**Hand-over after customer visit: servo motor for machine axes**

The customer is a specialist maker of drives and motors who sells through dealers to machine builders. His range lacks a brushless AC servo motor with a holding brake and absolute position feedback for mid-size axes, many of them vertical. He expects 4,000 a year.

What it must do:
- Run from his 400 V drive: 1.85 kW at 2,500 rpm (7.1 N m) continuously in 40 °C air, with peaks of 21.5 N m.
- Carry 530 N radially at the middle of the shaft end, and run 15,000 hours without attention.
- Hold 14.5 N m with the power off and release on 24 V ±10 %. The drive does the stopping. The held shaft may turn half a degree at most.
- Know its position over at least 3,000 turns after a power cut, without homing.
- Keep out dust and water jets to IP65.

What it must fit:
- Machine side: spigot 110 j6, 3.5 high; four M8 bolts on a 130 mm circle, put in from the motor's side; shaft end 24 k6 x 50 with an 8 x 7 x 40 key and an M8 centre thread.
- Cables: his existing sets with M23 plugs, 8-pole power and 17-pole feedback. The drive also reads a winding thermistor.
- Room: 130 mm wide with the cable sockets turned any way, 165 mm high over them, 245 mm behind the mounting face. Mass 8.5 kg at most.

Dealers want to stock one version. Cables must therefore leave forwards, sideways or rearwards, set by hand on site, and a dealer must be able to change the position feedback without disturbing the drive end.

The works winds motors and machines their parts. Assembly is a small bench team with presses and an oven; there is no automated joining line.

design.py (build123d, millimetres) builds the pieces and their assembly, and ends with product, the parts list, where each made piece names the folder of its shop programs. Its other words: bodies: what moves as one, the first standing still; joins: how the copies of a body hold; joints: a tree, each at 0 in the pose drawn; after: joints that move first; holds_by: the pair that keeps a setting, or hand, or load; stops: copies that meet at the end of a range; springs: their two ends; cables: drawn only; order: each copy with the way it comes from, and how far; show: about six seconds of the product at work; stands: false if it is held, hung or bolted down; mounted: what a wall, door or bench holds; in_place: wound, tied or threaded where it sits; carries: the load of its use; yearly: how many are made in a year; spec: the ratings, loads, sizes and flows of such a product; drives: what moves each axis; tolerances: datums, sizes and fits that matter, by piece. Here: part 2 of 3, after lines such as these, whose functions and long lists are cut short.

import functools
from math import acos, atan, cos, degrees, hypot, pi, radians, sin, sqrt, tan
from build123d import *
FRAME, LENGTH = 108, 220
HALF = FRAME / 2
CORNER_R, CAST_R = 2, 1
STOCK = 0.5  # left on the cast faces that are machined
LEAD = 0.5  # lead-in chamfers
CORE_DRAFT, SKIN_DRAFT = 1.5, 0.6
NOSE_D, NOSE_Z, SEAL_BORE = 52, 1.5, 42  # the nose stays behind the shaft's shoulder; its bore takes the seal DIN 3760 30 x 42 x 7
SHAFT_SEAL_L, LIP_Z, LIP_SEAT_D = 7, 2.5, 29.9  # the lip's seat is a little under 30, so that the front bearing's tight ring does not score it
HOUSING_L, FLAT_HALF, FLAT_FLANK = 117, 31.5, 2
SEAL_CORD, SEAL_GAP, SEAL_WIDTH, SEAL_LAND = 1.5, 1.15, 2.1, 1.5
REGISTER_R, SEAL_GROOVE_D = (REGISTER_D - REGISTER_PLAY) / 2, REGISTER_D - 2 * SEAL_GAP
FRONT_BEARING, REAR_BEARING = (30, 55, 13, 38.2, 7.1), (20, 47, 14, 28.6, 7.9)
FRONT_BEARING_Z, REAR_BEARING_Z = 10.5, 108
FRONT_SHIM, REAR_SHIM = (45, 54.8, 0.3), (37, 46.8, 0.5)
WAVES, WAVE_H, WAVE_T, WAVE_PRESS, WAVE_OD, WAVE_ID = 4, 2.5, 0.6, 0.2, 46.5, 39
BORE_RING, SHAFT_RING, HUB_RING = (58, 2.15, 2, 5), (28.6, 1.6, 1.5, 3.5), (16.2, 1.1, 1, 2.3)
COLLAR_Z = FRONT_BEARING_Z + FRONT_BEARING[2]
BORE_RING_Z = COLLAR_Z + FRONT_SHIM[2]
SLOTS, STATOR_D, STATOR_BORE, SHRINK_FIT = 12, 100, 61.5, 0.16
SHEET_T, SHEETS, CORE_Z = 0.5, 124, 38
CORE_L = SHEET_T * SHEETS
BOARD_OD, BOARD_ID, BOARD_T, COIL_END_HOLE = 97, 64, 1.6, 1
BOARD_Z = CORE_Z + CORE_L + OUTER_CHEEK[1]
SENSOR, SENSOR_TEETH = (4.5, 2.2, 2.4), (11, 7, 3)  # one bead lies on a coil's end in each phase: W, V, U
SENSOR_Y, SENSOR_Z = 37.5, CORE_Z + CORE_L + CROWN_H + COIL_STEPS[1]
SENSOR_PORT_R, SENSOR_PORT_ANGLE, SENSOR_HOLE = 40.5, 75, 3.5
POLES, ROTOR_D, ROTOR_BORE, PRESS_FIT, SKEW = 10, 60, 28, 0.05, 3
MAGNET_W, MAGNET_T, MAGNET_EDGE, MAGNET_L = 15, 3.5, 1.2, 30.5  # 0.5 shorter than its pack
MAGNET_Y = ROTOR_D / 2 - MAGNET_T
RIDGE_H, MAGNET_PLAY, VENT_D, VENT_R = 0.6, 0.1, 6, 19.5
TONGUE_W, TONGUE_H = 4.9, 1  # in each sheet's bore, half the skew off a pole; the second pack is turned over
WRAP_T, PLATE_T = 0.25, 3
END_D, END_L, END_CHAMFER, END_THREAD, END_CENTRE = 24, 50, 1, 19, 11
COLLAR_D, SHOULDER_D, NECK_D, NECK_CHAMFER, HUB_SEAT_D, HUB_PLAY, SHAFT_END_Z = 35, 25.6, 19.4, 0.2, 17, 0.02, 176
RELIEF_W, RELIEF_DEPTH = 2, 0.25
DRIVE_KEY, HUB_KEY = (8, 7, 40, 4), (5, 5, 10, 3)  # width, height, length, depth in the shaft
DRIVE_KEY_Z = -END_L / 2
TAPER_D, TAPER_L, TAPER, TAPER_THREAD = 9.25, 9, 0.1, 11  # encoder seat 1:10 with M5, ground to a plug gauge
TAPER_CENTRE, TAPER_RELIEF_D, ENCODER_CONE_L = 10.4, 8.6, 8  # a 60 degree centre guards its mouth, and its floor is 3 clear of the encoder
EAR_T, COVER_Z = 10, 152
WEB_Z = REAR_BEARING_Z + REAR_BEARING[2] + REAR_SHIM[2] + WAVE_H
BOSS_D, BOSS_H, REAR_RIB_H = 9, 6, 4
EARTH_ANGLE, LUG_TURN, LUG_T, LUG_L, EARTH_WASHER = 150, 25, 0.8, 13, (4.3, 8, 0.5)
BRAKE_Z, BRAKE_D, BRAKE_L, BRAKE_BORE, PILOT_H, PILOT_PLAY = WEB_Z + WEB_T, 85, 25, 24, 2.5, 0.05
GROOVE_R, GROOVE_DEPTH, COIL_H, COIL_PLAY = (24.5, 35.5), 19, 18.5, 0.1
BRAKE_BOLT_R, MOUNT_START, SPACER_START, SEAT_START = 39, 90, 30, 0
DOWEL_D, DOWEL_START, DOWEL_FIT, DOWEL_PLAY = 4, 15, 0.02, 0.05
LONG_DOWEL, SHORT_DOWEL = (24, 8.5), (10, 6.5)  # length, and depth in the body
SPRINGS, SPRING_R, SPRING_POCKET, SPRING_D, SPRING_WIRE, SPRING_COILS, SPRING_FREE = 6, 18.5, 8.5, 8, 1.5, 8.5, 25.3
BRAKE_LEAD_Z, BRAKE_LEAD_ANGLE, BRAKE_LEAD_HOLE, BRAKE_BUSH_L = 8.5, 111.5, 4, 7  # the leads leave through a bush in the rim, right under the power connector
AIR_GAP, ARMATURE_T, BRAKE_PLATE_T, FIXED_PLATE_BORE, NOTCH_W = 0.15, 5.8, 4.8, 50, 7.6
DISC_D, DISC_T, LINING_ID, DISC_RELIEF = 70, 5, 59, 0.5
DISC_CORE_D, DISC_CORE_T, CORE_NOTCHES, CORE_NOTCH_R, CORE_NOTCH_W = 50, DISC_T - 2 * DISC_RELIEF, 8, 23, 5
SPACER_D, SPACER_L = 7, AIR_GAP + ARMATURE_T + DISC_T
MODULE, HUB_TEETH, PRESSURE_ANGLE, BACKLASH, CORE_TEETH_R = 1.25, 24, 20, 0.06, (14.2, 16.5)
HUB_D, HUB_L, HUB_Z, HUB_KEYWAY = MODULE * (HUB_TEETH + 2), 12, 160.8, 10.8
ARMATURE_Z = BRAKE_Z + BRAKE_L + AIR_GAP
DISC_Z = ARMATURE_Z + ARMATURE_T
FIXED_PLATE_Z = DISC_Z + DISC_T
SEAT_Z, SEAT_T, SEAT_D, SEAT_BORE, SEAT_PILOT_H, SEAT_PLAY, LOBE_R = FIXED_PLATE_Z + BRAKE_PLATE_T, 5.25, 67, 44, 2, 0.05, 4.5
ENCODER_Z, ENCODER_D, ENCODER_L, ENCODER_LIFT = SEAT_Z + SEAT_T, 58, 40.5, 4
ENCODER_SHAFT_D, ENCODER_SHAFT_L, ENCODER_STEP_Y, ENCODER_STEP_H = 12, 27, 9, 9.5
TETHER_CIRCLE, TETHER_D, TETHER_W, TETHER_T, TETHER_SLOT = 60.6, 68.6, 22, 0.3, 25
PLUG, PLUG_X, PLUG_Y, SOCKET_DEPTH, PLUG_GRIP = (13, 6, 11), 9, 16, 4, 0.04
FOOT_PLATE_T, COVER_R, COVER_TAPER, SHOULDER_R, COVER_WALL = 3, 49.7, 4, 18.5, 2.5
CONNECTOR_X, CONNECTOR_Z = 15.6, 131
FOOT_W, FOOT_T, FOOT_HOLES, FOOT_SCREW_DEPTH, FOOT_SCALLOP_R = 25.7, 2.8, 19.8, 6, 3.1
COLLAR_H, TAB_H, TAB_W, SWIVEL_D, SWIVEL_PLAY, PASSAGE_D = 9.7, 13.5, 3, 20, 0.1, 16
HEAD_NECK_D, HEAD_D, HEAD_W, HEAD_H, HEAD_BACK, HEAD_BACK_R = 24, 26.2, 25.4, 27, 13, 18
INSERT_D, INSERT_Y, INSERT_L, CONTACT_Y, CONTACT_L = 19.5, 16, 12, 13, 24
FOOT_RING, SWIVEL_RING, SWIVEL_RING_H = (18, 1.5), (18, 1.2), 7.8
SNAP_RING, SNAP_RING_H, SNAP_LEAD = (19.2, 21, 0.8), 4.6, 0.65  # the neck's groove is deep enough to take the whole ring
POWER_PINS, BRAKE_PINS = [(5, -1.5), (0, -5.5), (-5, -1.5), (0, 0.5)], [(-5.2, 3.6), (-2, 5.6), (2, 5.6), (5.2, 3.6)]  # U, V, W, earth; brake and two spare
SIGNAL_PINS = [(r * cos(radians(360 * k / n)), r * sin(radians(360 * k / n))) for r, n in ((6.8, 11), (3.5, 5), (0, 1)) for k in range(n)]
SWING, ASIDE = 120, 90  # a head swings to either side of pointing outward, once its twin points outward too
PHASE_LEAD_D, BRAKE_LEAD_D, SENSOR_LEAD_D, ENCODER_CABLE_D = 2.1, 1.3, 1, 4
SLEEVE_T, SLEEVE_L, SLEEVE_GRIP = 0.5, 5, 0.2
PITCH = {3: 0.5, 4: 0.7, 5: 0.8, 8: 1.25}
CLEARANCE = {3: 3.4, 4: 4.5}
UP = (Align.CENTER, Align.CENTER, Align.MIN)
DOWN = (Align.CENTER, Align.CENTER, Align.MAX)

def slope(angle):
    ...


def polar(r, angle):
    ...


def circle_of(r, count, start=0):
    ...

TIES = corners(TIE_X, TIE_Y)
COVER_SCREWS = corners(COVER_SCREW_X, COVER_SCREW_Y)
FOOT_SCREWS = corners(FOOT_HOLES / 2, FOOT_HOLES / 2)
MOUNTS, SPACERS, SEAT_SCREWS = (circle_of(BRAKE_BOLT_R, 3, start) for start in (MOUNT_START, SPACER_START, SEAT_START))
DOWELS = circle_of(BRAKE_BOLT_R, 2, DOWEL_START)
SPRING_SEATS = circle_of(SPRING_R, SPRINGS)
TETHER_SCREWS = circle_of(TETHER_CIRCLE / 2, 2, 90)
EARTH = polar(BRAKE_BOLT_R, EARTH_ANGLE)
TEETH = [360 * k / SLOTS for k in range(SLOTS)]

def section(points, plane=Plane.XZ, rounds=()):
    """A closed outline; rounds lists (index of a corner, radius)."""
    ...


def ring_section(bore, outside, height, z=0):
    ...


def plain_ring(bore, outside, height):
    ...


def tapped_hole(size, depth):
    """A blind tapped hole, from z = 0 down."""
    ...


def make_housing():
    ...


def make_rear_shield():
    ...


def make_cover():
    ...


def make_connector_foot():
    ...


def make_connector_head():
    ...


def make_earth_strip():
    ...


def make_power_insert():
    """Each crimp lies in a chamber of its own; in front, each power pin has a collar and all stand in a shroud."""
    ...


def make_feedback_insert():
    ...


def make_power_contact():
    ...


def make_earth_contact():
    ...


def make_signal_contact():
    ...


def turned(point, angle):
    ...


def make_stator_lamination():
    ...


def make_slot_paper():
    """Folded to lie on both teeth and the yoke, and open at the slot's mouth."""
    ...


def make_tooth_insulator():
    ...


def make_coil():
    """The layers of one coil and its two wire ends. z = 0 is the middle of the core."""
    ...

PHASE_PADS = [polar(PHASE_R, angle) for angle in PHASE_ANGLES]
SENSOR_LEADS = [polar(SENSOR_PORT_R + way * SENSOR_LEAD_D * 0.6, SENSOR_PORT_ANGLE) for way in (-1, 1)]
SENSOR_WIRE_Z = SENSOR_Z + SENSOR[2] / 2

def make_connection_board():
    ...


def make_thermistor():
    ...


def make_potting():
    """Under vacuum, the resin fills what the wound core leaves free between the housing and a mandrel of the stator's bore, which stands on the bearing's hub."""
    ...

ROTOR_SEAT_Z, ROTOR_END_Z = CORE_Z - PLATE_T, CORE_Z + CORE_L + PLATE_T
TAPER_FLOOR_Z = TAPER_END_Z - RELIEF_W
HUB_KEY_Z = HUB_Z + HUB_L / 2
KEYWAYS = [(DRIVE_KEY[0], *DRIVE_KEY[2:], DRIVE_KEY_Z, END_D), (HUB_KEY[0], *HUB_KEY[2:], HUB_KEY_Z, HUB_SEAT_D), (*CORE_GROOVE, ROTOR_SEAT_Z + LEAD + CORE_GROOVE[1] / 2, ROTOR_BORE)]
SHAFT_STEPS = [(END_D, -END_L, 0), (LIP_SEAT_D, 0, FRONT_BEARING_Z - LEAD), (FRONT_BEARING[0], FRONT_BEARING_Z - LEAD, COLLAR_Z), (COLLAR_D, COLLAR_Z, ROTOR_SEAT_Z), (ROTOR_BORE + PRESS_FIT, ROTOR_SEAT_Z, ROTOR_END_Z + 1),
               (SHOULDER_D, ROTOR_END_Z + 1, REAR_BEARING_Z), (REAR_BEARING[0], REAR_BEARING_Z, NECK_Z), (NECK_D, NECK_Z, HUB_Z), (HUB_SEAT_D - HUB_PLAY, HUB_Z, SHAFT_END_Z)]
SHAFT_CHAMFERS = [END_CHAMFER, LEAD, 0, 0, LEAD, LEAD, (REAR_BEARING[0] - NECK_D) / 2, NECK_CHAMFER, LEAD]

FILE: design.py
# Diameter, front wall and width of the ring grooves and the grinding reliefs
SHAFT_GROOVES = [(END_D - 2 * RELIEF_DEPTH, -RELIEF_W, RELIEF_W), (SHAFT_RING[0], FRONT_BEARING_Z - SHAFT_RING[1], SHAFT_RING[1]), (FRONT_BEARING[0] - 2 * RELIEF_DEPTH, COLLAR_Z - RELIEF_W, RELIEF_W),
                 (REAR_BEARING[0] - 2 * RELIEF_DEPTH, REAR_BEARING_Z, RELIEF_W), (HUB_RING[0], HUB_Z + HUB_L, HUB_RING[1])]


def shaft_profile():
    """Radius and station of each corner; a step's chamfer is on the end that faces away from the collar."""
    points = []
    for (d, z0, z1), c in zip(SHAFT_STEPS, SHAFT_CHAMFERS):
        r = d / 2
        points += [(r, z0), (r, z1)] if not c else [(r - c, z0), (r, z0 + c), (r, z1)] if z0 < COLLAR_Z else [(r, z0), (r, z1 - c), (r - c, z1)]
    return [p for p, q in zip(points, [(0, 0), *points]) if hypot(p[0] - q[0], p[1] - q[1]) > 1e-6]


def make_shaft():
    with BuildPart() as shaft:
        revolve(section([(0, -END_L), *shaft_profile(), (0, SHAFT_END_Z)]), Axis.Z)
        for d, z, width in SHAFT_GROOVES:
            revolve(ring_section(d, COLLAR_D, width, z), Axis.Z, mode=Mode.SUBTRACT)
        with Locations(Pos(0, 0, -END_L) * Rot(180, 0, 0)):
            add(tapped_hole(8, END_THREAD), mode=Mode.SUBTRACT)
            Cone(0, END_CENTRE / 2, END_CENTRE / 2 / slope(30), align=DOWN, mode=Mode.SUBTRACT)
        with Locations((0, 0, SHAFT_END_Z)):
            Cone((TAPER_D - TAPER * TAPER_L) / 2, TAPER_D / 2, TAPER_L, align=DOWN, mode=Mode.SUBTRACT)
            Cone(0, TAPER_CENTRE / 2, TAPER_CENTRE / 2 / slope(30), align=DOWN, mode=Mode.SUBTRACT)
        with Locations((0, 0, TAPER_FLOOR_Z)):
            Cylinder(TAPER_RELIEF_D / 2, RELIEF_W, align=UP, mode=Mode.SUBTRACT)
            add(tapped_hole(5, TAPER_THREAD), mode=Mode.SUBTRACT)
        for width, length, depth, z, d in KEYWAYS:
            with BuildSketch(Plane((0, d / 2 - depth, z), x_dir=(0, 0, 1), z_dir=(0, 1, 0))):
                SlotOverall(length, width)
            extrude(amount=2 * depth, mode=Mode.SUBTRACT)
    return shaft.part


def rotor_corners():
    """Ten flats for the magnets, with a ridge between each two."""
    edge = MAGNET_W / 2 + MAGNET_PLAY
    flat = [(edge, MAGNET_Y + RIDGE_H), (edge, MAGNET_Y), (-edge, MAGNET_Y), (-edge, MAGNET_Y + RIDGE_H)]
    return [turned(p, 360 * k / POLES - SKEW / 2) for k in range(POLES) for p in flat]


VENTS = circle_of(VENT_R, POLES, 90 - SKEW / 2)


def make_rotor_lamination():
    with BuildPart() as lamination:
        with BuildSketch():
            Polygon(*rotor_corners(), align=None)
            Circle(ROTOR_BORE / 2, mode=Mode.SUBTRACT)
            with Locations((0, ROTOR_BORE / 2)):
                Rectangle(TONGUE_W, 2 * TONGUE_H)
            with Locations(*VENTS):
                Circle(VENT_D / 2, mode=Mode.SUBTRACT)
        extrude(amount=SHEET_T)
    return lamination.part


def make_magnet():
    with BuildPart() as magnet:
        with BuildSketch():
            with BuildLine():
                Polyline((-MAGNET_W / 2, MAGNET_EDGE), (-MAGNET_W / 2, 0), (MAGNET_W / 2, 0), (MAGNET_W / 2, MAGNET_EDGE))
                ThreePointArc((MAGNET_W / 2, MAGNET_EDGE), (0, MAGNET_T), (-MAGNET_W / 2, MAGNET_EDGE))
            make_face()
        extrude(amount=MAGNET_L)
    return magnet.part


def make_magnet_wrap():
    return plain_ring(ROTOR_D, ROTOR_D + 2 * WRAP_T, CORE_L + 2 * PLATE_T)


def make_balance_plate():
    return plain_ring(ROTOR_BORE, ROTOR_D, PLATE_T)


# ---------------------------------------------------------------- brake

BRAKE_LEAD = polar(BRAKE_D / 2, BRAKE_LEAD_ANGLE)
SPACER_THREAD = 11


def make_brake_body():
    bore, rim = BRAKE_BORE / 2, BRAKE_D / 2
    with BuildPart() as body:
        revolve(section([(bore + LEAD, 0), (rim - LEAD, 0), (rim, LEAD), (rim, BRAKE_L), (bore, BRAKE_L), (bore, LEAD)]), Axis.Z)
        revolve(ring_section(2 * GROOVE_R[0], 2 * GROOVE_R[1], GROOVE_DEPTH, BRAKE_L - GROOVE_DEPTH), Axis.Z, mode=Mode.SUBTRACT)
        with Locations((0, 0, BRAKE_L)):
            for d, depth, places in ((SPRING_POCKET, GROOVE_DEPTH, SPRING_SEATS), (CLEARANCE[4], BRAKE_L, MOUNTS), (DOWEL_D - DOWEL_FIT, BRAKE_L, DOWELS)):
                with Locations(*places):
                    Cylinder(d / 2, depth, align=DOWN, mode=Mode.SUBTRACT)
            with Locations(*SPACERS):
                add(tapped_hole(4, SPACER_THREAD), mode=Mode.SUBTRACT)
        with Locations(Plane((*BRAKE_LEAD, BRAKE_LEAD_Z), z_dir=(*BRAKE_LEAD, 0))):
            Cylinder(BRAKE_LEAD_HOLE / 2, rim - sum(GROOVE_R) / 2, align=DOWN, mode=Mode.SUBTRACT)
    return body.part


def make_brake_coil():
    return plain_ring(2 * (GROOVE_R[0] + COIL_PLAY), 2 * (GROOVE_R[1] - COIL_PLAY), COIL_H)


def make_brake_spring():
    return plain_ring(SPRING_D - 2 * SPRING_WIRE, SPRING_D, GROOVE_DEPTH + AIR_GAP)


def notched_disc(d, notches, start, r, width):
    """A disc with round-bottomed notches in its rim, their centres at the radius r."""
    with BuildSketch() as outline:
        Circle(d / 2)
        with PolarLocations(r + width / 2, notches, start):
            SlotCenterToCenter(width, width, mode=Mode.SUBTRACT)
    return outline.sketch


def make_armature():
    """Its notches clear the spacers and the heads of the mounting screws."""
    with BuildPart() as armature:
        extrude(notched_disc(BRAKE_D, 6, MOUNT_START, BRAKE_BOLT_R, NOTCH_W), ARMATURE_T)
        for d, places in ((BRAKE_BORE, [(0, 0)]), (DOWEL_D + DOWEL_PLAY, DOWELS)):
            with Locations(*places):
                Cylinder(d / 2, ARMATURE_T, align=UP, mode=Mode.SUBTRACT)
    return armature.part


def make_fixed_plate():
    with BuildPart() as plate:
        revolve(ring_section(FIXED_PLATE_BORE, BRAKE_D, BRAKE_PLATE_T), Axis.Z)
        for d, places in ((CLEARANCE[4], SPACERS), (4, SEAT_SCREWS), (DOWEL_D + DOWEL_PLAY, DOWELS)):
            with Locations(*places):
                Cylinder(d / 2, BRAKE_PLATE_T, align=UP, mode=Mode.SUBTRACT)
    return plate.part


def make_brake_spacer():
    return plain_ring(CLEARANCE[4], SPACER_D, SPACER_L)


def tooth_flanks(low, high, backlash, count=3):
    """The involute flanks of the hub's teeth between two radii, as points in turn round the axis."""
    pitch = MODULE * HUB_TEETH / 2
    base = pitch * cos(radians(PRESSURE_ANGLE))
    involute = lambda r: sqrt((r / base) ** 2 - 1) - acos(base / r)
    radii = [low + (high - low) * k / (count - 1) for k in range(count)]
    flank = [(r, degrees((pi * MODULE / 2 - backlash) / 2 / pitch + involute(pitch) - involute(r))) for r in radii]
    return [[polar(r, 360 * k / HUB_TEETH + way * half) for r, half in flank[::-way]] for k in range(HUB_TEETH) for way in (-1, 1)]


def toothed_outline(flanks, root=None):
    """The flanks joined into one outline; with root, they run on radially down to that radius."""
    with BuildSketch() as outline:
        with BuildLine():
            for k, (flank, following) in enumerate(zip(flanks, flanks[1:] + flanks[:1])):
                ThreePointArc(*flank)
                ends = flank[-1], following[0]
                floor = [Vector(end).normalized() * root for end in ends] if root and k % 2 else []
                Polyline(ends[0], *floor, ends[1])
        make_face()
    return outline.sketch


def make_disc_core():
    """The friction compound is pressed into the notches of its rim."""
    with BuildPart() as core:
        extrude(notched_disc(DISC_CORE_D, CORE_NOTCHES, 0, CORE_NOTCH_R, CORE_NOTCH_W), DISC_CORE_T)
        extrude(toothed_outline(tooth_flanks(*CORE_TEETH_R, 0)), DISC_CORE_T, dir=(0, 0, 1), mode=Mode.SUBTRACT)
    return core.part


def make_friction_disc():
    return friction_disc(0)


def friction_disc(stock):
    """With the stock given on both friction faces."""
    rim, lining = DISC_D / 2, LINING_ID / 2
    edge = lining + stock / DISC_RELIEF
    with BuildPart() as disc:
        revolve(section([(0, DISC_RELIEF), (lining - 1, DISC_RELIEF), (edge, -stock), (rim, -stock), (rim, DISC_T + stock), (edge, DISC_T + stock), (lining - 1, DISC_T - DISC_RELIEF), (0, DISC_T - DISC_RELIEF)]), Axis.Z)
        extrude(notched_disc(DISC_CORE_D, CORE_NOTCHES, 0, CORE_NOTCH_R, CORE_NOTCH_W), DISC_T, mode=Mode.SUBTRACT)
    return disc.part


def make_brake_hub():
    bore, rim = HUB_SEAT_D / 2, HUB_D / 2
    with BuildPart() as hub:
        revolve(section([(bore + LEAD, 0), (rim - LEAD, 0), (rim, LEAD), (rim, HUB_L - 2 * LEAD), (rim - 2 * LEAD, HUB_L), (bore, HUB_L), (bore, LEAD)]), Axis.Z)
        extrude(toothed_outline(tooth_flanks(*CORE_TEETH_R, BACKLASH), rim - 2.25 * MODULE), HUB_L, dir=(0, 0, 1), mode=Mode.INTERSECT)
        Box(HUB_KEY[0], HUB_KEYWAY, HUB_L, align=(Align.CENTER, Align.MIN, Align.MIN), mode=Mode.SUBTRACT)
    return hub.part


# ---------------------------------------------------------------- encoder

@functools.cache
def seat_casting():
    """A ring with three lobes, and a pilot for the fixed plate's bore."""
    def outline(z, inset):
        with BuildSketch(Plane.XY.offset(z)) as lobed:
            Circle(SEAT_D / 2 - inset)
            with PolarLocations(BRAKE_BOLT_R - LOBE_R, 3, SEAT_START):
                SlotCenterToCenter(2 * LOBE_R, 2 * (LOBE_R - inset))
            fillet(lobed.vertices().filter_by(lambda v: abs(hypot(v.X, v.Y) - SEAT_D / 2 + inset) < 1e-4), CORNER_R + inset)
        return lobed.sketch

    high, low = SEAT_T + STOCK, -SEAT_PILOT_H - STOCK
    with BuildPart() as casting:
        loft([outline(-STOCK, 0), outline(high, (high + STOCK) * slope(CORE_DRAFT))], ruled=True)
        with Locations((0, 0, -STOCK)):
            Cone(FIXED_PLATE_BORE / 2 + STOCK / 2, FIXED_PLATE_BORE / 2 + STOCK, SEAT_PILOT_H, align=DOWN)
        with Locations((0, 0, low)):
            Cone(SEAT_BORE / 2 - 1.5 * STOCK, SEAT_BORE / 2 - STOCK / 2, high - low, align=UP, mode=Mode.SUBTRACT)
    return casting.part


def make_encoder_seat():
    pilot = (FIXED_PLATE_BORE - SEAT_PLAY) / 2
    with BuildPart() as seat:
        add(seat_casting())
        revolve(section([(SEAT_BORE / 2, -SEAT_PILOT_H), (pilot - LEAD, -SEAT_PILOT_H), (pilot, LEAD - SEAT_PILOT_H), (pilot, 0), (HALF, 0), (HALF, SEAT_T), (SEAT_BORE / 2, SEAT_T)]), Axis.Z, mode=Mode.INTERSECT)
        for d, places in ((CLEARANCE[4], SEAT_SCREWS), (3, TETHER_SCREWS)):
            with Locations(*places):
                Cylinder(d / 2, SEAT_T, align=UP, mode=Mode.SUBTRACT)
    return seat.part


def make_encoder_body():
    """With its spring tether; z = 0 is the seat's face."""
    rim, knee, floor = ENCODER_D / 2, TETHER_CIRCLE / 2 - 6, ENCODER_L - ENCODER_STEP_H
    with BuildPart() as body:
        revolve(section([(0, ENCODER_LIFT), (rim - 1.5, ENCODER_LIFT), (rim - 1.5, 13), (rim, 13), (rim - 0.7, ENCODER_L), (0, ENCODER_L)], rounds=[(4, 1)]), Axis.Z)
        with Locations(*TETHER_SCREWS):  # room for the key
            Cylinder(3.2, ENCODER_L, align=UP, mode=Mode.SUBTRACT)
        with Locations((0, ENCODER_STEP_Y, floor)):  # the cable's bay
            Box(ENCODER_D, ENCODER_D, ENCODER_STEP_H, align=(Align.CENTER, Align.MIN, Align.MIN), mode=Mode.SUBTRACT)
        with Locations((PLUG_X, PLUG_Y, floor - SOCKET_DEPTH)):
            add(plug_shape(PLUG_GRIP), mode=Mode.SUBTRACT)
        half = [(knee, ENCODER_LIFT), (knee, TETHER_T), (TETHER_D / 2, TETHER_T), (TETHER_D / 2, 0), (knee - TETHER_T, 0), (knee - TETHER_T, ENCODER_LIFT - TETHER_T)]
        extrude(section([*half, *((-y, z) for y, z in half[::-1])], Plane.YZ), TETHER_W / 2, both=True)
        Cylinder(TETHER_D / 2, ENCODER_L, align=UP, mode=Mode.INTERSECT)
        with BuildSketch():
            for middle in (90, 270):
                SlotArc(Edge.make_circle(TETHER_CIRCLE / 2, start_angle=middle - TETHER_SLOT / 2, end_angle=middle + TETHER_SLOT / 2), CLEARANCE[3])
        extrude(amount=TETHER_T, mode=Mode.SUBTRACT)
        Cylinder(ENCODER_SHAFT_D / 2 + 0.05, ENCODER_L, align=UP, mode=Mode.SUBTRACT)
    return body.part


def make_encoder_shaft():
    """Taper 1:10 of 9.25, hollow for the central screw."""
    mouth, r = SHAFT_END_Z - ENCODER_Z, ENCODER_SHAFT_D / 2
    tip, free = ENCODER_CONE_L, 1.5
    with BuildPart() as shaft:
        revolve(section([(2.65, mouth - tip), ((TAPER_D - TAPER * tip) / 2, mouth - tip), ((TAPER_D + TAPER * free) / 2, mouth + free), (r, mouth + free), (r, ENCODER_SHAFT_L), (2.65, ENCODER_SHAFT_L)]), Axis.Z)
    return shaft.part


def make_encoder_plug():
    return plug_shape(0)


def plug_shape(less):
    with BuildPart() as plug:
        Box(PLUG[0] - less, *PLUG[1:], align=UP)
        with Locations((0, -PLUG[1] / 2, 0)):  # key
            Box(3, 2, PLUG[2], align=UP)
    return plug.part


# ---------------------------------------------------------------- standard parts

def socket_screw(d, length, head_d, head_h, key, button):
    with BuildPart() as screw:
        with BuildSketch(Plane.XZ):
            with BuildLine():
                tip = 0.12 * d
                Polyline((0, head_h), (0, -length), (d / 2 - tip, -length), (d / 2, tip - length), (d / 2, 0), (head_d / 2, 0), (head_d / 2, (0.15 if button else 0.9) * head_h))
                if button:
                    RadiusArc((head_d / 2, 0.15 * head_h), (0.42 * d, head_h), -0.6 * head_d)
                else:
                    Line((head_d / 2, 0.9 * head_h), (0.45 * head_d, head_h))
                Line((0.42 * d if button else 0.45 * head_d, head_h), (0, head_h))
            make_face()
        revolve(axis=Axis.Z)
        with BuildSketch(Plane.XY.offset(head_h)):
            RegularPolygon(key / 2, 6, major_radius=False)
        extrude(amount=-0.58 * head_h, mode=Mode.SUBTRACT)
    return screw.part


def make_button_screw(d, length):
    """ISO 7380"""
    return socket_screw(d, length, 1.9 * d, 0.55 * d, {3: 2, 4: 2.5}[d], True)


def make_cap_screw(d, length):
    """ISO 4762"""
    return socket_screw(d, length, 1.5 * d + 1, d, d - 1, False)


def make_low_screw(d, length):
    """DIN 7984"""
    return socket_screw(d, length, 1.5 * d + 1, d - 1, d - 1, False)


def make_dowel(length):
    """ISO 2338"""
    with BuildPart() as pin:
        Cylinder(DOWEL_D / 2, length, align=UP)
        chamfer(pin.edges().filter_by(GeomType.CIRCLE), DOWEL_D / 10)
    return pin.part


def make_bearing_inner(bore, outside, width, rim, ball):
    with BuildPart() as ring:
        revolve(ring_section(bore, rim, width), Axis.Z)
        chamfer(ring.edges().filter_by(GeomType.CIRCLE).group_by(SortBy.RADIUS)[0], LEAD)
        with Locations((0, 0, width / 2)):  # raceway
            Torus((bore + outside) / 4, ball / 2 + 0.02, mode=Mode.SUBTRACT)
    return ring.part


def make_bearing_outer(bore, outside, width, rim, ball):
    seal, land, r = rim / 2 + 0.05, outside / 2 - (rim - bore) / 2, outside / 2
    with BuildPart() as ring:
        revolve(section([(seal, 0.3), (land, 0.3), (land, 0), (r - LEAD, 0), (r, LEAD), (r, width - LEAD), (r - LEAD, width), (land, width), (land, width - 0.3), (seal, width - 0.3)]), Axis.Z)
        with Locations((0, 0, width / 2)):
            Torus((bore + outside) / 4, ball / 2)
    return ring.part


def make_retaining_ring(groove, _, thickness, width, inside=False):
    """Open at the top, with an eye on each side of the gap."""
    way = -1 if inside else 1
    eye_r = groove / 2 + way * (0.7 * width + 0.2)
    spread = degrees(atan((0.7 * width + 1) / eye_r))
    eyes = [polar(eye_r, 90 + side * spread) for side in (-1, 1)]
    with BuildPart() as ring:
        with BuildSketch():
            Circle(groove / 2 + max(way * width, 0))
            Circle(groove / 2 + min(way * width, 0), mode=Mode.SUBTRACT)
            with Locations(*eyes):
                Circle(0.7 * width)
                Circle(0.3 * width, mode=Mode.SUBTRACT)
            Rectangle(3, groove, align=(Align.CENTER, Align.MIN), mode=Mode.SUBTRACT)
        extrude(amount=thickness)
    return ring.part


def make_snap_ring():
    """Its lower edge is bevelled, so that the foot's mouth closes it."""
    bore, rim, half = (size / 2 for size in SNAP_RING)
    with BuildPart() as ring:
        revolve(section([(bore, -half), (rim - half, -half), (rim, 0), (rim, half), (bore, half)]), Axis.Z)
        Box(4, rim, 2 * half, align=(Align.CENTER, Align.MIN, Align.CENTER), mode=Mode.SUBTRACT)
    return ring.part


def make_wave_spring():
    # Free, it is 3.9 high; it is drawn only WAVE_PRESS higher than its room
    rise, steps = (WAVE_H + WAVE_PRESS - WAVE_T) / 2, 6
    with BuildPart() as spring:
        for flank in range(2 * WAVES):
            phases = [180 * (flank + k / steps) for k in range(steps + 1)]
            loft([Rot(0, 0, phase / WAVES) * ring_section(WAVE_ID, WAVE_OD, WAVE_T, rise * (1 + cos(radians(phase)))) for phase in phases])
    return spring.part


def make_shim(bore, outside, thickness):
    return plain_ring(bore, outside, thickness)


def make_key(width, height, length, _):
    with BuildPart() as key:
        with BuildSketch(Plane((0, 0, 0), x_dir=(0, 0, 1), z_dir=(0, 1, 0))):
            SlotOverall(length, width)
        extrude(amount=height)
        chamfer(key.faces().sort_by(Axis.Y)[-1].edges(), 0.25)
    return key.part


def make_earth_lug():
    with BuildPart() as lug:
        with BuildSketch():
            Circle(4)
            Rectangle(LUG_L - 4, 3.4, align=(Align.MIN, Align.CENTER))
            Circle(2.15, mode=Mode.SUBTRACT)
        extrude(amount=LUG_T)
        with BuildSketch(Plane.YZ.offset(LUG_L)):
            with Locations((0, 1.9)):
                Circle(1.8)
                Circle(PHASE_LEAD_D / 2, mode=Mode.SUBTRACT)
        extrude(amount=-6)
    return lug.part


def make_earth_washer():
    return plain_ring(*EARTH_WASHER)


def make_lead_sleeve(hole, length):
    return plain_ring(hole - 2 * SLEEVE_T, hole + SLEEVE_GRIP, length)


def make_shaft_seal():
    """DIN 3760 A, its lip toward the machine and drawn as it lies on the shaft; z = 0 is the nose's face."""
    lip, rim = LIP_SEAT_D / 2, SEAL_BORE / 2
    with BuildPart() as seal:
        revolve(section([(rim - 1.5, 0), (rim, 0), (rim, SHAFT_SEAL_L), (lip + 0.8, SHAFT_SEAL_L), (lip, LIP_Z), (lip + 0.8, 1), (lip + 2.2, 1), (lip + 2.2, SHAFT_SEAL_L - 2), (rim - 1.5, SHAFT_SEAL_L - 2)]), Axis.Z)
    return seal.part


def make_o_ring(bore, cord):
    with BuildPart() as ring:
        Torus((bore + cord) / 2, cord / 2)
    return ring.part


# ---------------------------------------------------------------- assembly

def at(z, x=0, y=0, turn=0):
    """The place of a piece at station z, x to the right of the shaft and y above it."""
    return Pos(x, -z, HALF + y) * Rot(90, 0, 0) * Rot(0, 0, turn)


def on_pad(side, h=0, x=0, y=0):
    """A place over the power (-1) or the feedback (1) connector's seat."""
    return Pos(side * CONNECTOR_X + x, y - CONNECTOR_Z, FRAME + h)


def in_mouth(side, reach, u=0, v=0):
    """A place in a connector's barrel, looking out of its mouth."""
    return on_pad(side, HEAD_H, 0, reach) * Location(Plane((0, 0, 0), x_dir=(-1, 0, 0), z_dir=(0, 1, 0))) * Pos(u, v, 0)


def spot(z, x=0, y=0):
    return [x, -z, HALF + y]


def lead(d, colour, head, way):
    """A wire along the corners (x, y, station) of its way, bent to a little over three diameters. Its last bend turns with the connector's head."""
    points = [Vector(spot(z, x, y)) for x, y, z in way]
    runs = [(b - a).normalized() for a, b in zip(points, points[1:])]
    through = [(points[0], runs[0])]
    for corner, before, after in zip(points[1:], runs, runs[1:]):
        tangent = max(3.1 * d * tan(acos(before.dot(after)) / 2), d)
        through += [(corner - before * tangent, before), (corner + after * tangent, after)]
    through.append((points[-1], runs[-1]))
    return {"d": d, "finish": f"{colour} plastic", "through": [[head if p.Z > FRAME + COLLAR_H else "frame", list(p), list(run)] for p, run in through]}


def rise(side, pin, y, z, lean=0, crimp=CONTACT_Y):
    """The corners of a lead from under a connector, up its neck and into a contact."""
    x, top = side * CONNECTOR_X - pin[0], HALF + HEAD_H + pin[1]
    return [(x, y, z), (x, top, z + lean), (x, top, CONNECTOR_Z - crimp)]


def round_coils(start, end):
    """The corners of a thermistor's lead over the coil ends, between two angles that are multiples of half a slot."""
    step = 180 / SLOTS * (1 if end > start else -1)
    return [(*polar(SENSOR_Y / cos(radians(step / 2)), start + step * (k + 0.5)), SENSOR_WIRE_Z) for k in range(round((end - start) / step))]


def bead_end(tooth, way):
    """Where a lead leaves the thermistor on that tooth; way is 1 at its clockwise end."""
    return *turned((way * SENSOR[0] / 2, SENSOR_Y), TEETH[tooth]), SENSOR_WIRE_Z


def copies(name, count, first=1):
    return [f"{name}-{k}" for k in range(first, first + count)]


SIDES = (-1, 1)
PACK_L, PACK_SHEETS = CORE_L / 2, SHEETS // 2
ROWS = [(CORE_Z, -SKEW / 2), (CORE_Z + PACK_L, SKEW / 2)]
POLE_ANGLES = [(z + (PACK_L - MAGNET_L) / 2, skew + 360 * k / POLES) for z, skew in ROWS for k in range(POLES)]
SEAL_Z = -SEAL_LAND - SEAL_WIDTH / 2
BOSS_Z = WEB_Z - BOSS_H
LUG_Z = BOSS_Z - EARTH_WASHER[2]
FLIP = Rot(180, 0, 0)

if __name__ == "__main__":
    stator_sheet, rotor_sheet, insulator, coil, magnet = make_stator_lamination(), make_rotor_lamination(), make_tooth_insulator(), make_coil(), make_magnet()
    balance_plate, spring, spacer, dowel, thermistor = make_balance_plate(), make_brake_spring(), make_brake_spacer(), make_dowel(LONG_DOWEL[0]), make_thermistor()
    slot_paper = make_slot_paper()
    body_seal = make_o_ring(SEAL_GROOVE_D + SEAL_GAP - SEAL_CORD, SEAL_CORD)  # as stretched, in the middle of its gland
    foot, head, power_contact, signal_contact = make_connector_foot(), make_connector_head(), make_power_contact(), make_signal_contact()
    foot_seal, swivel_seal, snap_ring, sleeve = make_o_ring(*FOOT_RING), make_o_ring(*SWIVEL_RING), make_snap_ring(), make_lead_sleeve(PASSAGE_D, SLEEVE_L)
    short_screw, long_screw, spacer_screw, mount_screw = make_button_screw(4, 10), make_button_screw(4, 20), make_button_screw(4, 25), make_cap_screw(4, 35)
    foot_screw, tether_screw = make_low_screw(3, 8), make_button_screw(3, 5)
    assembly = Compound(children=[
        at(0) * make_housing(),  # Housing-1
        at(HOUSING_L) * make_rear_shield(),  # Rear shield-1
        at(COVER_Z) * make_cover(),  # Cover-1
        *[at(z + SEAL_Z) * body_seal for z in (HOUSING_L, COVER_Z)],  # Housing seal
        *[at(HOUSING_L + EAR_T, x, y) * long_screw for x, y in TIES],  # Shield screw
        *[at(COVER_Z + FOOT_PLATE_T, x, y) * short_screw for x, y in COVER_SCREWS],  # Cover screw, thread lock
        *[at(CORE_Z + k * SHEET_T) * stator_sheet for k in range(SHEETS)],  # Stator lamination
        *[at(CORE_Z, turn=tooth) * slot_paper for tooth in TEETH],  # Slot paper
        *[at(z, turn=tooth) * Rot(0, flip, 0) * insulator for z, flip in ((CORE_Z, 180), (CORE_Z + CORE_L, 0)) for tooth in TEETH],  # Tooth insulator
        *[at(CORE_Z + CORE_L / 2, turn=tooth) * coil for tooth in TEETH],  # Stator coil
        at(BOARD_Z) * make_connection_board(),  # Connection board-1
        *[at(SENSOR_Z, turn=TEETH[k]) * Pos(0, SENSOR_Y, 0) * thermistor for k in SENSOR_TEETH],  # Thermistor
        at(0) * make_potting(),  # Stator potting-1
        at(0) * make_shaft(),  # Shaft-1
        at(DRIVE_KEY_Z, 0, END_D / 2 - DRIVE_KEY[3]) * make_key(*DRIVE_KEY),  # Drive key-1
        *[at(z + (k + over) * SHEET_T) * Rot(0, 180 * over, 0) * rotor_sheet for over, (z, _) in enumerate(ROWS) for k in range(PACK_SHEETS)],  # Rotor lamination
        *[at(z, turn=angle) * Pos(0, MAGNET_Y, 0) * magnet for z, angle in POLE_ANGLES],  # Rotor magnet
        *[at(z) * balance_plate for z in (ROTOR_SEAT_Z, CORE_Z + CORE_L)],  # Balance plate
        at(ROTOR_SEAT_Z) * make_magnet_wrap(),  # Rotor wrap-1
        at(FRONT_BEARING_Z) * make_bearing_inner(*FRONT_BEARING),  # Front bearing inner ring-1
        at(FRONT_BEARING_Z) * make_bearing_outer(*FRONT_BEARING),  # Front bearing outer ring-1
        at(COLLAR_Z) * make_shim(*FRONT_SHIM),  # Front shim-1
        at(BORE_RING_Z) * make_retaining_ring(*BORE_RING, inside=True),  # Bore circlip-1
        at(FRONT_BEARING_Z - SHAFT_RING[2]) * make_retaining_ring(*SHAFT_RING),  # Shaft circlip-1
        at(NOSE_Z) * make_shaft_seal(),  # Shaft seal-1
        at(REAR_BEARING_Z) * make_bearing_inner(*REAR_BEARING),  # Rear bearing inner ring-1
        at(REAR_BEARING_Z) * make_bearing_outer(*REAR_BEARING),  # Rear bearing outer ring-1
        at(REAR_BEARING_Z + REAR_BEARING[2]) * make_shim(*REAR_SHIM),  # Shim-1
        at(WEB_Z - WAVE_H) * make_wave_spring(),  # Wave spring-1
        at(LUG_Z, *EARTH) * make_earth_washer(),  # Earth washer-1
        at(LUG_Z, *EARTH, LUG_TURN) * FLIP * make_earth_lug(),  # Earth lug-1
        at(LUG_Z - LUG_T, *EARTH) * FLIP * short_screw,  # Earth screw-1
        at(BRAKE_Z) * make_brake_body(),  # Brake body-1
        at(BRAKE_Z + BRAKE_L - GROOVE_DEPTH) * make_brake_coil(),  # Brake coil-1
        at(BRAKE_Z + BRAKE_LEAD_Z, *polar(GROOVE_R[1], BRAKE_LEAD_ANGLE), BRAKE_LEAD_ANGLE) * Rot(0, 90, 0) * make_lead_sleeve(BRAKE_LEAD_HOLE, BRAKE_BUSH_L),  # Brake lead sleeve-1

        *[at(BRAKE_Z + BRAKE_L - GROOVE_DEPTH, x, y) * spring for x, y in SPRING_SEATS],  # Brake spring
        *[at(BRAKE_Z + BRAKE_L, x, y) * spacer for x, y in SPACERS],  # Brake spacer
        *[at(BRAKE_Z + BRAKE_L - LONG_DOWEL[1], x, y) * dowel for x, y in DOWELS],  # Brake dowel
        at(BRAKE_Z + SHORT_DOWEL[1] - SHORT_DOWEL[0], *DOWELS[1]) * make_dowel(SHORT_DOWEL[0]),  # Shield dowel-1
        at(ARMATURE_Z) * make_armature(),  # Brake armature-1
        at(DISC_Z) * make_friction_disc(),  # Friction disc-1
        at(DISC_Z + DISC_RELIEF) * make_disc_core(),  # Disc core-1
        at(FIXED_PLATE_Z) * make_fixed_plate(),  # Brake plate-1
        *[at(SEAT_Z, x, y) * spacer_screw for x, y in SPACERS],  # Spacer screw, thread lock
        *[at(BRAKE_Z + BRAKE_L, x, y) * mount_screw for x, y in MOUNTS],  # Mounting screw, thread lock
        at(HUB_Z) * make_brake_hub(),  # Brake hub-1
        at(HUB_KEY_Z, 0, HUB_SEAT_D / 2 - HUB_KEY[3]) * make_key(*HUB_KEY),  # Hub key-1
        at(HUB_Z + HUB_L) * make_retaining_ring(*HUB_RING),  # Hub circlip-1
        at(SEAT_Z) * make_encoder_seat(),  # Encoder seat-1
        *[at(ENCODER_Z, x, y) * short_screw for x, y in SEAT_SCREWS],  # Seat screw, thread lock
        at(ENCODER_Z) * make_encoder_body(),  # Encoder body-1
        at(ENCODER_Z) * make_encoder_shaft(),  # Encoder shaft-1
        at(ENCODER_Z + ENCODER_SHAFT_L) * make_cap_screw(5, 45),  # Central screw, thread lock-1
        *[at(ENCODER_Z + TETHER_T, x, y) * tether_screw for x, y in TETHER_SCREWS],  # Tether screw, thread lock
        at(ENCODER_Z + ENCODER_L - ENCODER_STEP_H - SOCKET_DEPTH, PLUG_X, PLUG_Y) * make_encoder_plug(),  # Encoder plug-1
        *[on_pad(side) * Rot(0, 0, 90 + 90 * side) * foot for side in SIDES],  # Connector foot
        *[on_pad(side, -SLEEVE_L) * sleeve for side in SIDES],  # Lead sleeve
        *[on_pad(side, SEAL_GAP / 2) * foot_seal for side in SIDES],  # Foot seal
        *[on_pad(side, FOOT_T, x, y) * foot_screw for side in SIDES for x, y in FOOT_SCREWS],  # Foot screw, thread lock
        *[on_pad(side) * head for side in SIDES],  # Connector head
        *[on_pad(side, SWIVEL_RING_H) * swivel_seal for side in SIDES],  # Swivel seal
        *[on_pad(side, SNAP_RING_H) * snap_ring for side in SIDES],  # Swivel circlip
        in_mouth(-1, INSERT_Y) * make_power_insert(),  # Power insert-1
        in_mouth(1, INSERT_Y) * make_feedback_insert(),  # Feedback insert-1
        in_mouth(-1, INSERT_Y) * make_earth_strip(),  # Earth spring-1
        *[in_mouth(-1, INSERT_Y, u, v) * power_contact for u, v in POWER_PINS[:3]],  # Power contact
        in_mouth(-1, INSERT_Y, *POWER_PINS[3]) * make_earth_contact(),  # Earth contact-1
        *[in_mouth(side, CONTACT_Y, u, v) * signal_contact for side, pins in ((-1, BRAKE_PINS), (1, SIGNAL_PINS)) for u, v in pins],  # Signal contact
    ])

AXIS, FRONT, REAR, ABOVE, BELOW = [0, 1, 0], [0, 1, 0], [0, -1, 0], [0, 0, 1], [0, 0, -1]
STATOR_SHEETS, ROTOR_SHEETS = copies("Stator lamination", SHEETS), copies("Rotor lamination", SHEETS)
COILS, INSULATORS, MAGNETS = copies("Stator coil", SLOTS), copies("Tooth insulator", 2 * SLOTS), copies("Rotor magnet", 2 * POLES)
PACKS, THERMISTORS = [ROTOR_SHEETS[:PACK_SHEETS], ROTOR_SHEETS[PACK_SHEETS:]], copies("Thermistor", len(SENSOR_TEETH))
PAPERS = copies("Slot paper", SLOTS)
POWER_CONTACTS = [*copies("Power contact", 3), "Earth contact-1", *copies("Signal contact", len(BRAKE_PINS))]
FEEDBACK_CONTACTS = copies("Signal contact", len(SIGNAL_PINS), len(BRAKE_PINS) + 1)
HEADS = [(1, "power", ["Power insert-1", "Earth spring-1"], POWER_CONTACTS), (2, "feedback", ["Feedback insert-1"], FEEDBACK_CONTACTS)]
LUG_END = [e + p for e, p in zip(EARTH, polar(LUG_L, LUG_TURN))]
LUG_BEND = [e + p for e, p in zip(EARTH, polar(LUG_L + 6, LUG_TURN))]
BEADS = [(tooth, TEETH[tooth] + 90) for tooth in SENSOR_TEETH]  # clockwise from the board's hole
SENSOR_WAYS = [[bead_end(BEADS[0][0], -1), *round_coils(BEADS[0][1], SENSOR_PORT_ANGLE + 360)], [bead_end(BEADS[-1][0], 1), *round_coils(BEADS[-1][1], SENSOR_PORT_ANGLE)]]
CABLE_R = BRAKE_D / 2 + ENCODER_CABLE_D / 2 + 0.3
PLUG_Z = ENCODER_Z + ENCODER_L - ENCODER_STEP_H + 3.5
BLACK_PAINT, PLATING = "#23262b paint", "#85877e paint"
# Both bearings are greased for life; their clearance C3 leaves room for what the tight seats take up
FRONT_UNIT = "sealed deep-groove ball bearing 6006-2RS C3, 30 x 55 x 13, FKM seals, high-temperature polyurea grease"
REAR_UNIT = "shielded deep-groove ball bearing 6204-2Z C3, 20 x 47 x 14, high-temperature polyurea grease"
POWER_UNIT = "M23 power insert with earth spring to the shell, 8 poles, 630 V 30 A"
ENCODER = "multiturn absolute encoder 58 mm, 4096 turns, 2048 sine periods, taper shaft, 5 V 0.15 A"


def put(names, way=REAR, travel=40):
    return {"put": [names] if isinstance(names, str) else names, "from": way, "travel": travel}


def made(folder, material, finish):
    return {"folder": folder, "material": material, "finish": finish}


def bought(name, material, finish, **more):
    return {"bought": name, "material": material, "finish": finish, **more}


def screw(size):
    return {"bought": size, "finish": "blackened steel"}


def face(z, r, band):
    """A plane face that is held to plus or minus band from the piece's first datum."""
    return {"at": [*polar(r, 250), z], "place": band}


def fit(d, z, size, **more):
    """A round face about the axis."""
    return {"at": [*polar(d / 2, 250), z], "size": size, **more}


def placed(places, z, zone, **more):
    """Holes whose axes lie within a zone."""
    return [{"at": [x, y, z], "position": zone, **more} for x, y in places]


REGISTER_FITS = [fit(2 * REGISTER_R, -SEAL_LAND / 2, "js7"), fit(SEAL_GROOVE_D, SEAL_Z, "h9", ra=1.6)]
REGISTER_DATUMS = [[*polar(HALF - 1.5, 45), 0], [REGISTER_R, 0, -SEAL_LAND / 2]]

product = {
    "name": "AC servo motor with holding brake and absolute encoder",
    "yearly": 4000,
    "pieces": {
        "Housing": made("housing", "aluminium A380", BLACK_PAINT),
        "Rear shield": made("rear_shield", "aluminium A380", BLACK_PAINT),
        "Cover": made("cover", "aluminium A380", BLACK_PAINT),
        "Stator lamination": made("stator_lamination", "electrical steel M400-50A", "steel"),
        "Tooth insulator": made("tooth_insulator", "PPS-GF40", "#d8cba8 plastic"),
        "Connection board": made("connection_board", "FR4", "green plastic"),
        "Shaft": made("shaft", "steel C45", "steel"),  # induction-hardened to 55 HRC under the seal's lip, before grinding
        "Rotor lamination": made("rotor_lamination", "electrical steel M400-50A", "steel"),
        "Balance plate": made("balance_plate", "aluminium 5052-H32", "aluminium"),
        "Brake body": made("brake_body", "free-cutting steel 11SMnPb30", "zinc steel"),
        "Brake spring": made("brake_spring", "spring steel", "steel"),  # SiCr valve spring wire EN 10270-2, set hot and sorted to 5 %
        "Brake spacer": made("brake_spacer", "free-cutting steel 11SMnPb30", "blackened steel"),
        "Brake armature": made("brake_armature", "mild steel S235", "blackened steel"),
        "Brake plate": made("brake_plate", "steel C45", "blackened steel"),
        "Friction disc": made("friction_disc", "bakelite", "#5a4632 plastic"),  # a phenolic holding-brake compound, static friction 0.45 and 0.35 at least up to 150 C
        "Disc core": made("disc_core", "steel C45", "steel"),
        "Brake hub": made("brake_hub", "steel C45", "blackened steel"),
        "Encoder seat": made("encoder_seat", "aluminium A380", "aluminium"),
        # The maker winds the coils and the wrap and pours the resin; what he buys is wire, paper, tape and resin
        "Stator coil": bought("enamelled copper wire 0.71 mm, class H, 64 turns", "copper", "copper", grams=37),
        "Slot paper": bought("aramid slot insulation paper 0.13 mm, class H, cut and creased from the roll", "aramid paper", "#e6dcb8 plastic", grams=0.4),
        "Brake coil": bought("self-bonded coil of enamelled copper wire 0.38 mm, 1020 turns, 29.2 ohm, 24 V 19.5 W, for a brake of 14.5 N m", "copper", "copper", grams=200),
        "Stator potting": bought("filled epoxy potting resin, class F", "epoxy resin", "#3a3330 plastic", grams=280),
        "Rotor wrap": bought("glass fibre banding tape with epoxy resin", "glass fibre", "#c9b87a plastic", grams=6),
        "Rotor magnet": bought("NdFeB loaf magnet N38UH 30.5 x 15 x 3.5", "neodymium", "nickel", grams=9.5),
        "Thermistor": bought("sleeved bead of a triple PTC thermistor 155 C, DIN 44082", "ceramic", "blue plastic"),
        "Front bearing inner ring": bought(FRONT_UNIT, "bearing steel 100Cr6", "steel", grams=35),
        "Front bearing outer ring": bought(FRONT_UNIT, "bearing steel 100Cr6", "steel", grams=82),
        "Rear bearing inner ring": bought(REAR_UNIT, "bearing steel 100Cr6", "steel"),
        "Rear bearing outer ring": bought(REAR_UNIT, "bearing steel 100Cr6", "steel"),
        "Bore circlip": bought("circlip DIN 472 55 x 2", "spring steel", "blackened steel", flexible=True),
        "Shaft circlip": bought("circlip DIN 471 30 x 1.5", "spring steel", "blackened steel", flexible=True),
        "Hub circlip": bought("circlip DIN 471 17 x 1", "spring steel", "blackened steel", flexible=True),
        "Wave spring": bought("wave spring for bearing 6204, 39 x 46.5 x 0.6, free height 3.9, 220 N at 2.5", "spring steel", "steel", flexible=True),
        "Shim": bought("shim ring DIN 988 37 x 47 x 0.5", "spring steel", "steel"),
        "Front shim": bought("shim ring DIN 988 45 x 55 x 0.3", "spring steel", "steel"),
        "Brake dowel": {"bought": "ISO2338 4x24"},
        "Shield dowel": {"bought": "ISO2338 4x10"},
        "Drive key": bought("parallel key DIN 6885 A 8 x 7 x 40", "steel C45", "steel"),
        "Hub key": bought("parallel key DIN 6885 A 5 x 5 x 10", "steel C45", "steel"),
        "Encoder body": bought(ENCODER, "aluminium", "aluminium", grams=230),
        "Encoder shaft": bought(ENCODER, "stainless steel 303", "steel", grams=30),
        "Encoder plug": bought("board plug, 12 pins, 2 mm pitch, keyed", "PBT-GF30", "white plastic", grams=2),
        "Connector foot": bought("M23 angled receptacle, swivel flange 25.7", "zinc", PLATING, grams=15),
        "Connector head": bought("M23 angled receptacle, shell with thread M23 x 1", "zinc", PLATING, grams=85),
        "Power insert": bought(POWER_UNIT, "PBT-GF30 V0", "black plastic"),
        "Earth spring": bought(POWER_UNIT, "phosphor bronze", "tin", flexible=True),
        "Feedback insert": bought("M23 signal insert, 17 poles", "PBT-GF30 V0", "black plastic"),
        "Power contact": bought("crimp contact pin 2 mm, 30 A", "brass", "gold"),
        "Earth contact": bought("leading earth crimp contact pin 2 mm, 30 A", "brass", "gold"),
        "Signal contact": bought("crimp contact pin 1 mm, 7 A", "brass", "gold"),
        "Swivel circlip": bought("circlip, snap ring 20 x 0.8", "spring steel", "steel", flexible=True),
        "Lead sleeve": bought("silicone insulating sleeve 15 x 0.6, class H", "silicone", "#b5482f rubber"),
        "Brake lead sleeve": bought("silicone insulating sleeve 3 x 0.6, class H", "silicone", "#b5482f rubber"),
        "Earth washer": bought("serrated lock washer DIN 6798 A 4.3", "spring steel", "zinc steel"),
        "Earth lug": bought("ring terminal M4, 1.5 mm2", "copper", "tin"),
        "Housing seal": bought("O-ring 97 x 1.5, FKM 70", "rubber FKM", "black rubber"),
        "Foot seal": bought("O-ring 18 x 1.5, FKM 70", "rubber FKM", "black rubber"),
        "Swivel seal": bought("O-ring 18 x 1.2, FKM 70", "rubber FKM", "black rubber"),
        "Shaft seal": bought("shaft seal DIN 3760 A 30 x 42 x 7, FKM", "rubber FKM", "black rubber"),
        "Shield screw": screw("ISO7380 M4x20"),
        "Spacer screw, thread lock": screw("ISO7380 M4x25"),
        "Cover screw, thread lock": screw("ISO7380 M4x10"),
        "Seat screw, thread lock": screw("ISO7380 M4x10"),
        "Earth screw": {"bought": "ISO7380 M4x10", "finish": "zinc steel"},
        "Mounting screw, thread lock": screw("ISO4762 M4x35"),
        "Central screw, thread lock": screw("ISO4762 M5x45"),
        "Foot screw, thread lock": bought("low head socket screw DIN 7984 M3 x 8", "bolt steel 23MnB4", "blackened steel", threads=[{"male": True, "d": 3, "pitch": PITCH[3], "from": [0, 0, 0], "to": [0, 0, -8]}]),
        "Tether screw, thread lock": screw("ISO7380 M3x5"),
    },
    # The friction disc turns with the rotor, and also floats along its hub within the air gap
    "bodies": {
        "frame": ["Housing-1"],
        "rotor": ["Shaft-1", "Drive key-1", *ROTOR_SHEETS, *MAGNETS, *copies("Balance plate", 2), "Rotor wrap-1", "Front bearing inner ring-1", "Rear bearing inner ring-1",
                  "Shaft circlip-1", "Hub key-1", "Brake hub-1", "Hub circlip-1", "Friction disc-1", "Disc core-1", "Encoder shaft-1", "Central screw, thread lock-1"],
        "armature": ["Brake armature-1"],
        **{f"{name} head": [f"Connector head-{k}", f"Swivel seal-{k}", *insert, *pins] for k, name, insert, pins in HEADS},
    },
    "joins": [
        *[[a, b, "glue"] for stack in (STATOR_SHEETS, *PACKS) for a, b in zip(stack, stack[1:])],  # the strip comes with a bonding varnish, and each pack is baked under pressure at 190 C
        *[[sheet, "Housing-1", "press"] for sheet in STATOR_SHEETS],  # shrunk into the warm housing
        ["Shaft seal-1", "Housing-1", "press"],
        # The resin bonds to every sheet, and keys the core to the housing's ribs; only the end sheets are named
        *[[name, "Stator potting-1", "glue"] for name in ("Housing-1", *THERMISTORS, "Connection board-1", STATOR_SHEETS[0], STATOR_SHEETS[-1], *PAPERS, *COILS, *INSULATORS)],
        *[[name, "Connection board-1", "solder"] for name in COILS],
        # Bearings (k6) and keys (P9) are tight by their tolerances, and drawn size on size
        *[[name, "Shaft-1", "press"] for name in (*ROTOR_SHEETS, *copies("Balance plate", 2), "Front bearing inner ring-1", "Rear bearing inner ring-1", "Drive key-1", "Hub key-1")],
        # The hub slides on, so that no press loads the bearings. Its key carries the torque, shoulder and circlip hold it,
        # and an anaerobic retaining compound for 180 C (Loctite 648) fills the play, so that it does not fret as the motor reverses
        ["Brake hub-1", "Shaft-1", "glue"],
        # A magnet is glued to all sheets of its pack; only one is named
        *[[name, PACKS[k // POLES][PACK_SHEETS // 4], "glue"] for k, name in enumerate(MAGNETS)],
        *[["Rotor wrap-1", name, "glue"] for name in (*MAGNETS, *copies("Balance plate", 2))],
        ["Brake coil-1", "Brake body-1", "glue"], ["Brake lead sleeve-1", "Brake body-1", "press"],
        *[[name, "Brake body-1", "press"] for name in (*copies("Brake dowel", 2), "Shield dowel-1")],
        ["Friction disc-1", "Disc core-1", "overmould"],
        ["Encoder plug-1", "Encoder body-1", "press"],
        *[[name, "Rear shield-1", "press"] for name in copies("Lead sleeve", 2)],
        *[[f"Swivel circlip-{k}", f"Connector foot-{k}", "snap"] for k, _, _, _ in HEADS],
        # Inserts and contacts are latched, and come out with their maker's tool
        *[[insert[0], f"Connector head-{k}", "press"] for k, _, insert, _ in HEADS],
        *[[pin, insert[0], "press"] for _, _, insert, pins in HEADS for pin in pins],
    ],
    "joints": [
        {"name": "shaft", "type": "hinge", "on": "frame", "moves": "rotor", "at": spot(0), "axis": AXIS, "after": {"brake": AIR_GAP}},
        {"name": "brake", "type": "slide", "on": "frame", "moves": "armature", "at": spot(ARMATURE_Z), "axis": AXIS, "range": [0, AIR_GAP]},
        *[{"name": f"{name} swivel", "type": "hinge", "on": "frame", "moves": f"{name} head", "at": spot(CONNECTOR_Z, side * CONNECTOR_X, HALF), "axis": [0, 0, -side],
           "range": [ASIDE - SWING, ASIDE + SWING], "after": {f"{HEADS[2 - k][1]} swivel": ASIDE}, "holds_by": [f"Swivel seal-{k}", f"Connector foot-{k}"]} for side, (k, name, _, _) in zip(SIDES, HEADS)],
    ],
    "stops": [
        {"joint": "brake", "at": 0, "between": ["Brake armature-1", "Friction disc-1"]},
        {"joint": "brake", "at": AIR_GAP, "between": ["Brake armature-1", "Brake body-1"]},
        *[{"joint": f"{name} swivel", "at": end, "between": [f"Connector head-{k}", f"Connector head-{3 - k}"]} for k, name, _, _ in HEADS for end in (ASIDE - SWING, ASIDE + SWING)],
    ],
    "springs": [{"copy": f"Brake spring-{k}", "from": ["frame", spot(BRAKE_Z + BRAKE_L - GROOVE_DEPTH, x, y)], "to": ["armature", spot(ARMATURE_Z, x, y)]} for k, (x, y) in enumerate(SPRING_SEATS, 1)],
    # 256 turns a phase, 3.6 ohms and 110 V per 1,000 rpm between phases. Hot: 7.1 N m at 4.2 A and 2,500 rpm, 8 N m at 4.7 A, 21.5 N m at 14 A.
    # Six springs of 136 N press two faces of 32.3 mm radius: 23.7 N m at a friction of 0.45, 16.6 at 0.35 with springs 10 % weak, 14.8 at only 0.28.
    # At 21.6 V and 120 C the coil has 540 ampere-turns. It pulls 1,450 N across the new gap of 0.15 +-0.04, and 850 N against 796 N of springs at twice that gap.
    "drives": [{"joint": "shaft", "by": ["Stator potting-1", "Rotor wrap-1"], "rated": 7.1, "peak": 21.5, "speed": 2500 * 6, "brake": True}],
    # Supply, all from the servo drive in the machine's cabinet, which also holds the fuses, safe torque off and the brake's suppressor:
    #   400 V three-phase, 4.7 A at standstill, 14 A peak: power contacts 1 to 3, leads of 1.5 mm2, connection board, twelve coils in star
    #   Protective earth: the leading contact, its spring to the connector's shell, lead of 1.5 mm2, lug on a serrated washer inside the rear shield
    #   24 V, 0.8 A from the brake output: two small contacts of the power connector, leads of 0.5 mm2, brake coil
    #   5 V, 0.15 A with sense, clock, data, sine and cosine: twelve feedback contacts, screened cable, encoder plug
    #   Thermistor input: two feedback contacts, blue leads, three PTC beads in series, one on a coil of each phase
    # The encoder cable's twelve cores fan out to their contacts, and all leads have slack for crimping; each is drawn without it, to one contact
    "cables": [
        *[lead(PHASE_LEAD_D, colour, "power head", [(*pad, BOARD_Z + BOARD_T), (*pad, HOUSING_L - 2), *rise(-1, pin, pad[1] - 1, CONNECTOR_Z - ahead, crimp=INSERT_Y)])
          for colour, pad, pin, ahead in zip(("brown", "black", "grey"), PHASE_PADS, POWER_PINS[:3], (3.5, 5.6, 3.5))],
        lead(PHASE_LEAD_D, "#9bc020", "power head", [(*LUG_END, LUG_Z - 1.9), (*LUG_BEND, LUG_Z - 1.9), *rise(-1, POWER_PINS[3], 33, CONNECTOR_Z - 3.2, crimp=INSERT_Y)]),
        *[lead(BRAKE_LEAD_D, colour, "power head", [(*polar(GROOVE_R[1] - COIL_PLAY, BRAKE_LEAD_ANGLE - way), BRAKE_Z + BRAKE_LEAD_Z), (*polar(BRAKE_D / 2 + 2, BRAKE_LEAD_ANGLE - way), BRAKE_Z + BRAKE_LEAD_Z),
                                                    *rise(-1, pin, 0, CONNECTOR_Z + 2)[1:]]) for colour, way, pin in (("red", 1.1, BRAKE_PINS[1]), ("white", -1.1, BRAKE_PINS[2]))],
        *[lead(SENSOR_LEAD_D, "blue", "feedback head", [*way, (*port, SENSOR_WIRE_Z), (*port, HOUSING_L - 2), *rise(1, pin, port[1], CONNECTOR_Z - 6)])
          for way, port, pin in zip(SENSOR_WAYS, SENSOR_LEADS, SIGNAL_PINS[8:10])],
        *[lead(SENSOR_LEAD_D, "blue", None, [bead_end(first, 1), *round_coils(start, end), bead_end(second, -1)]) for (first, start), (second, end) in zip(BEADS, BEADS[1:])],
        lead(ENCODER_CABLE_D, "black", "feedback head", [(PLUG_X, PLUG_Y + PLUG[1] / 2, PLUG_Z), (PLUG_X, 39, PLUG_Z), (*polar(CABLE_R, 77), ENCODER_Z), *rise(1, (0, 0), sqrt(CABLE_R ** 2 - CONNECTOR_X ** 2), CONNECTOR_Z - 3, 7)]),
    ],
    "order": [
        {"put": ["Housing-1"]},
        {"group": "stator", "steps": [
            {"put": STATOR_SHEETS[:1]}, *[put(sheet, travel=10) for sheet in STATOR_SHEETS[1:]],
            put(PAPERS, travel=70), put(INSULATORS[:SLOTS], FRONT), put(INSULATORS[SLOTS:]),
            {"put": COILS, "in_place": "wound"},
            put(THERMISTORS, travel=15), put("Connection board-1", travel=15)]},
        put("@stator", travel=100),  # into the housing at 150 C; the fixture holds the core by its notch and the housing by its bolt holes
        {"put": ["Stator potting-1"], "in_place": "poured"},
        put(["Front bearing inner ring-1", "Front bearing outer ring-1"], travel=120), put("Front shim-1", travel=110), put("Bore circlip-1", travel=110),
        *[{"group": f"rotor pack {k}", "steps": [{"put": pack[:1]}, *[put(sheet, travel=10) for sheet in pack[1:]]]} for k, pack in enumerate(PACKS, 1)],
        {"group": "rotor", "steps": [
            {"put": ["Shaft-1"]}, *[put(name, travel=150) for name in ("Balance plate-1", "@rotor pack 1", "@rotor pack 2", "Balance plate-2")],
            *[put(name, [-sin(radians(angle)), 0, cos(radians(angle))], 15) for name, (_, angle) in zip(MAGNETS, POLE_ANGLES)],
            {"put": ["Rotor wrap-1"], "in_place": "wound"},
            put(["Rear bearing inner ring-1", "Rear bearing outer ring-1"], travel=75)]},
        put("@rotor", travel=180), put("Shaft circlip-1", FRONT, 65),
        put("Shaft seal-1", FRONT, 60),  # its lip greased, and pressed in flush with the nose
        {"group": "shield", "steps": [
            {"put": ["Rear shield-1"]}, *[put(name, FRONT, 30) for name in ("Earth washer-1", "Earth lug-1", "Earth screw-1", "Wave spring-1", "Shim-1", "Housing seal-1")]]},
        put("@shield", travel=70), put(copies("Shield screw", 4), travel=50),
        {"group": "brake magnet", "steps": [
            {"put": ["Brake body-1"]}, put("Brake lead sleeve-1", [cos(radians(BRAKE_LEAD_ANGLE)), 0, sin(radians(BRAKE_LEAD_ANGLE))], 12), put("Brake coil-1", travel=25),
            put(copies("Brake dowel", 2), travel=15), put("Shield dowel-1", FRONT, 15)]},
        {"group": "disc", "steps": [{"put": ["Disc core-1"]}, put("Friction disc-1", travel=10)]},
        # The brake is built up on the motor, so that the disc slides onto the hub's teeth while it is still free.
        # The armature is pushed down onto the poles, and the coil, fed with 24 V, keeps it there until the fixed plate is screwed on.
        put("@brake magnet", travel=55), put(copies("Mounting screw, thread lock", 3), travel=55), put("Hub key-1", ABOVE, 15),
        put(copies("Brake spring", SPRINGS), travel=25), put("Brake armature-1", travel=25), put("Brake hub-1", travel=25), put("Hub circlip-1", travel=15),
        put("@disc", travel=20), put(copies("Brake spacer", 3), travel=20), put("Brake plate-1", travel=20), put(copies("Spacer screw, thread lock", 3), travel=30),
        put("Encoder seat-1", travel=15), put(copies("Seat screw, thread lock", 3), travel=15),
        put(["Encoder body-1", "Encoder shaft-1"], travel=20), put("Central screw, thread lock-1", travel=65), put(copies("Tether screw, thread lock", 2), travel=50), put("Encoder plug-1", travel=20),
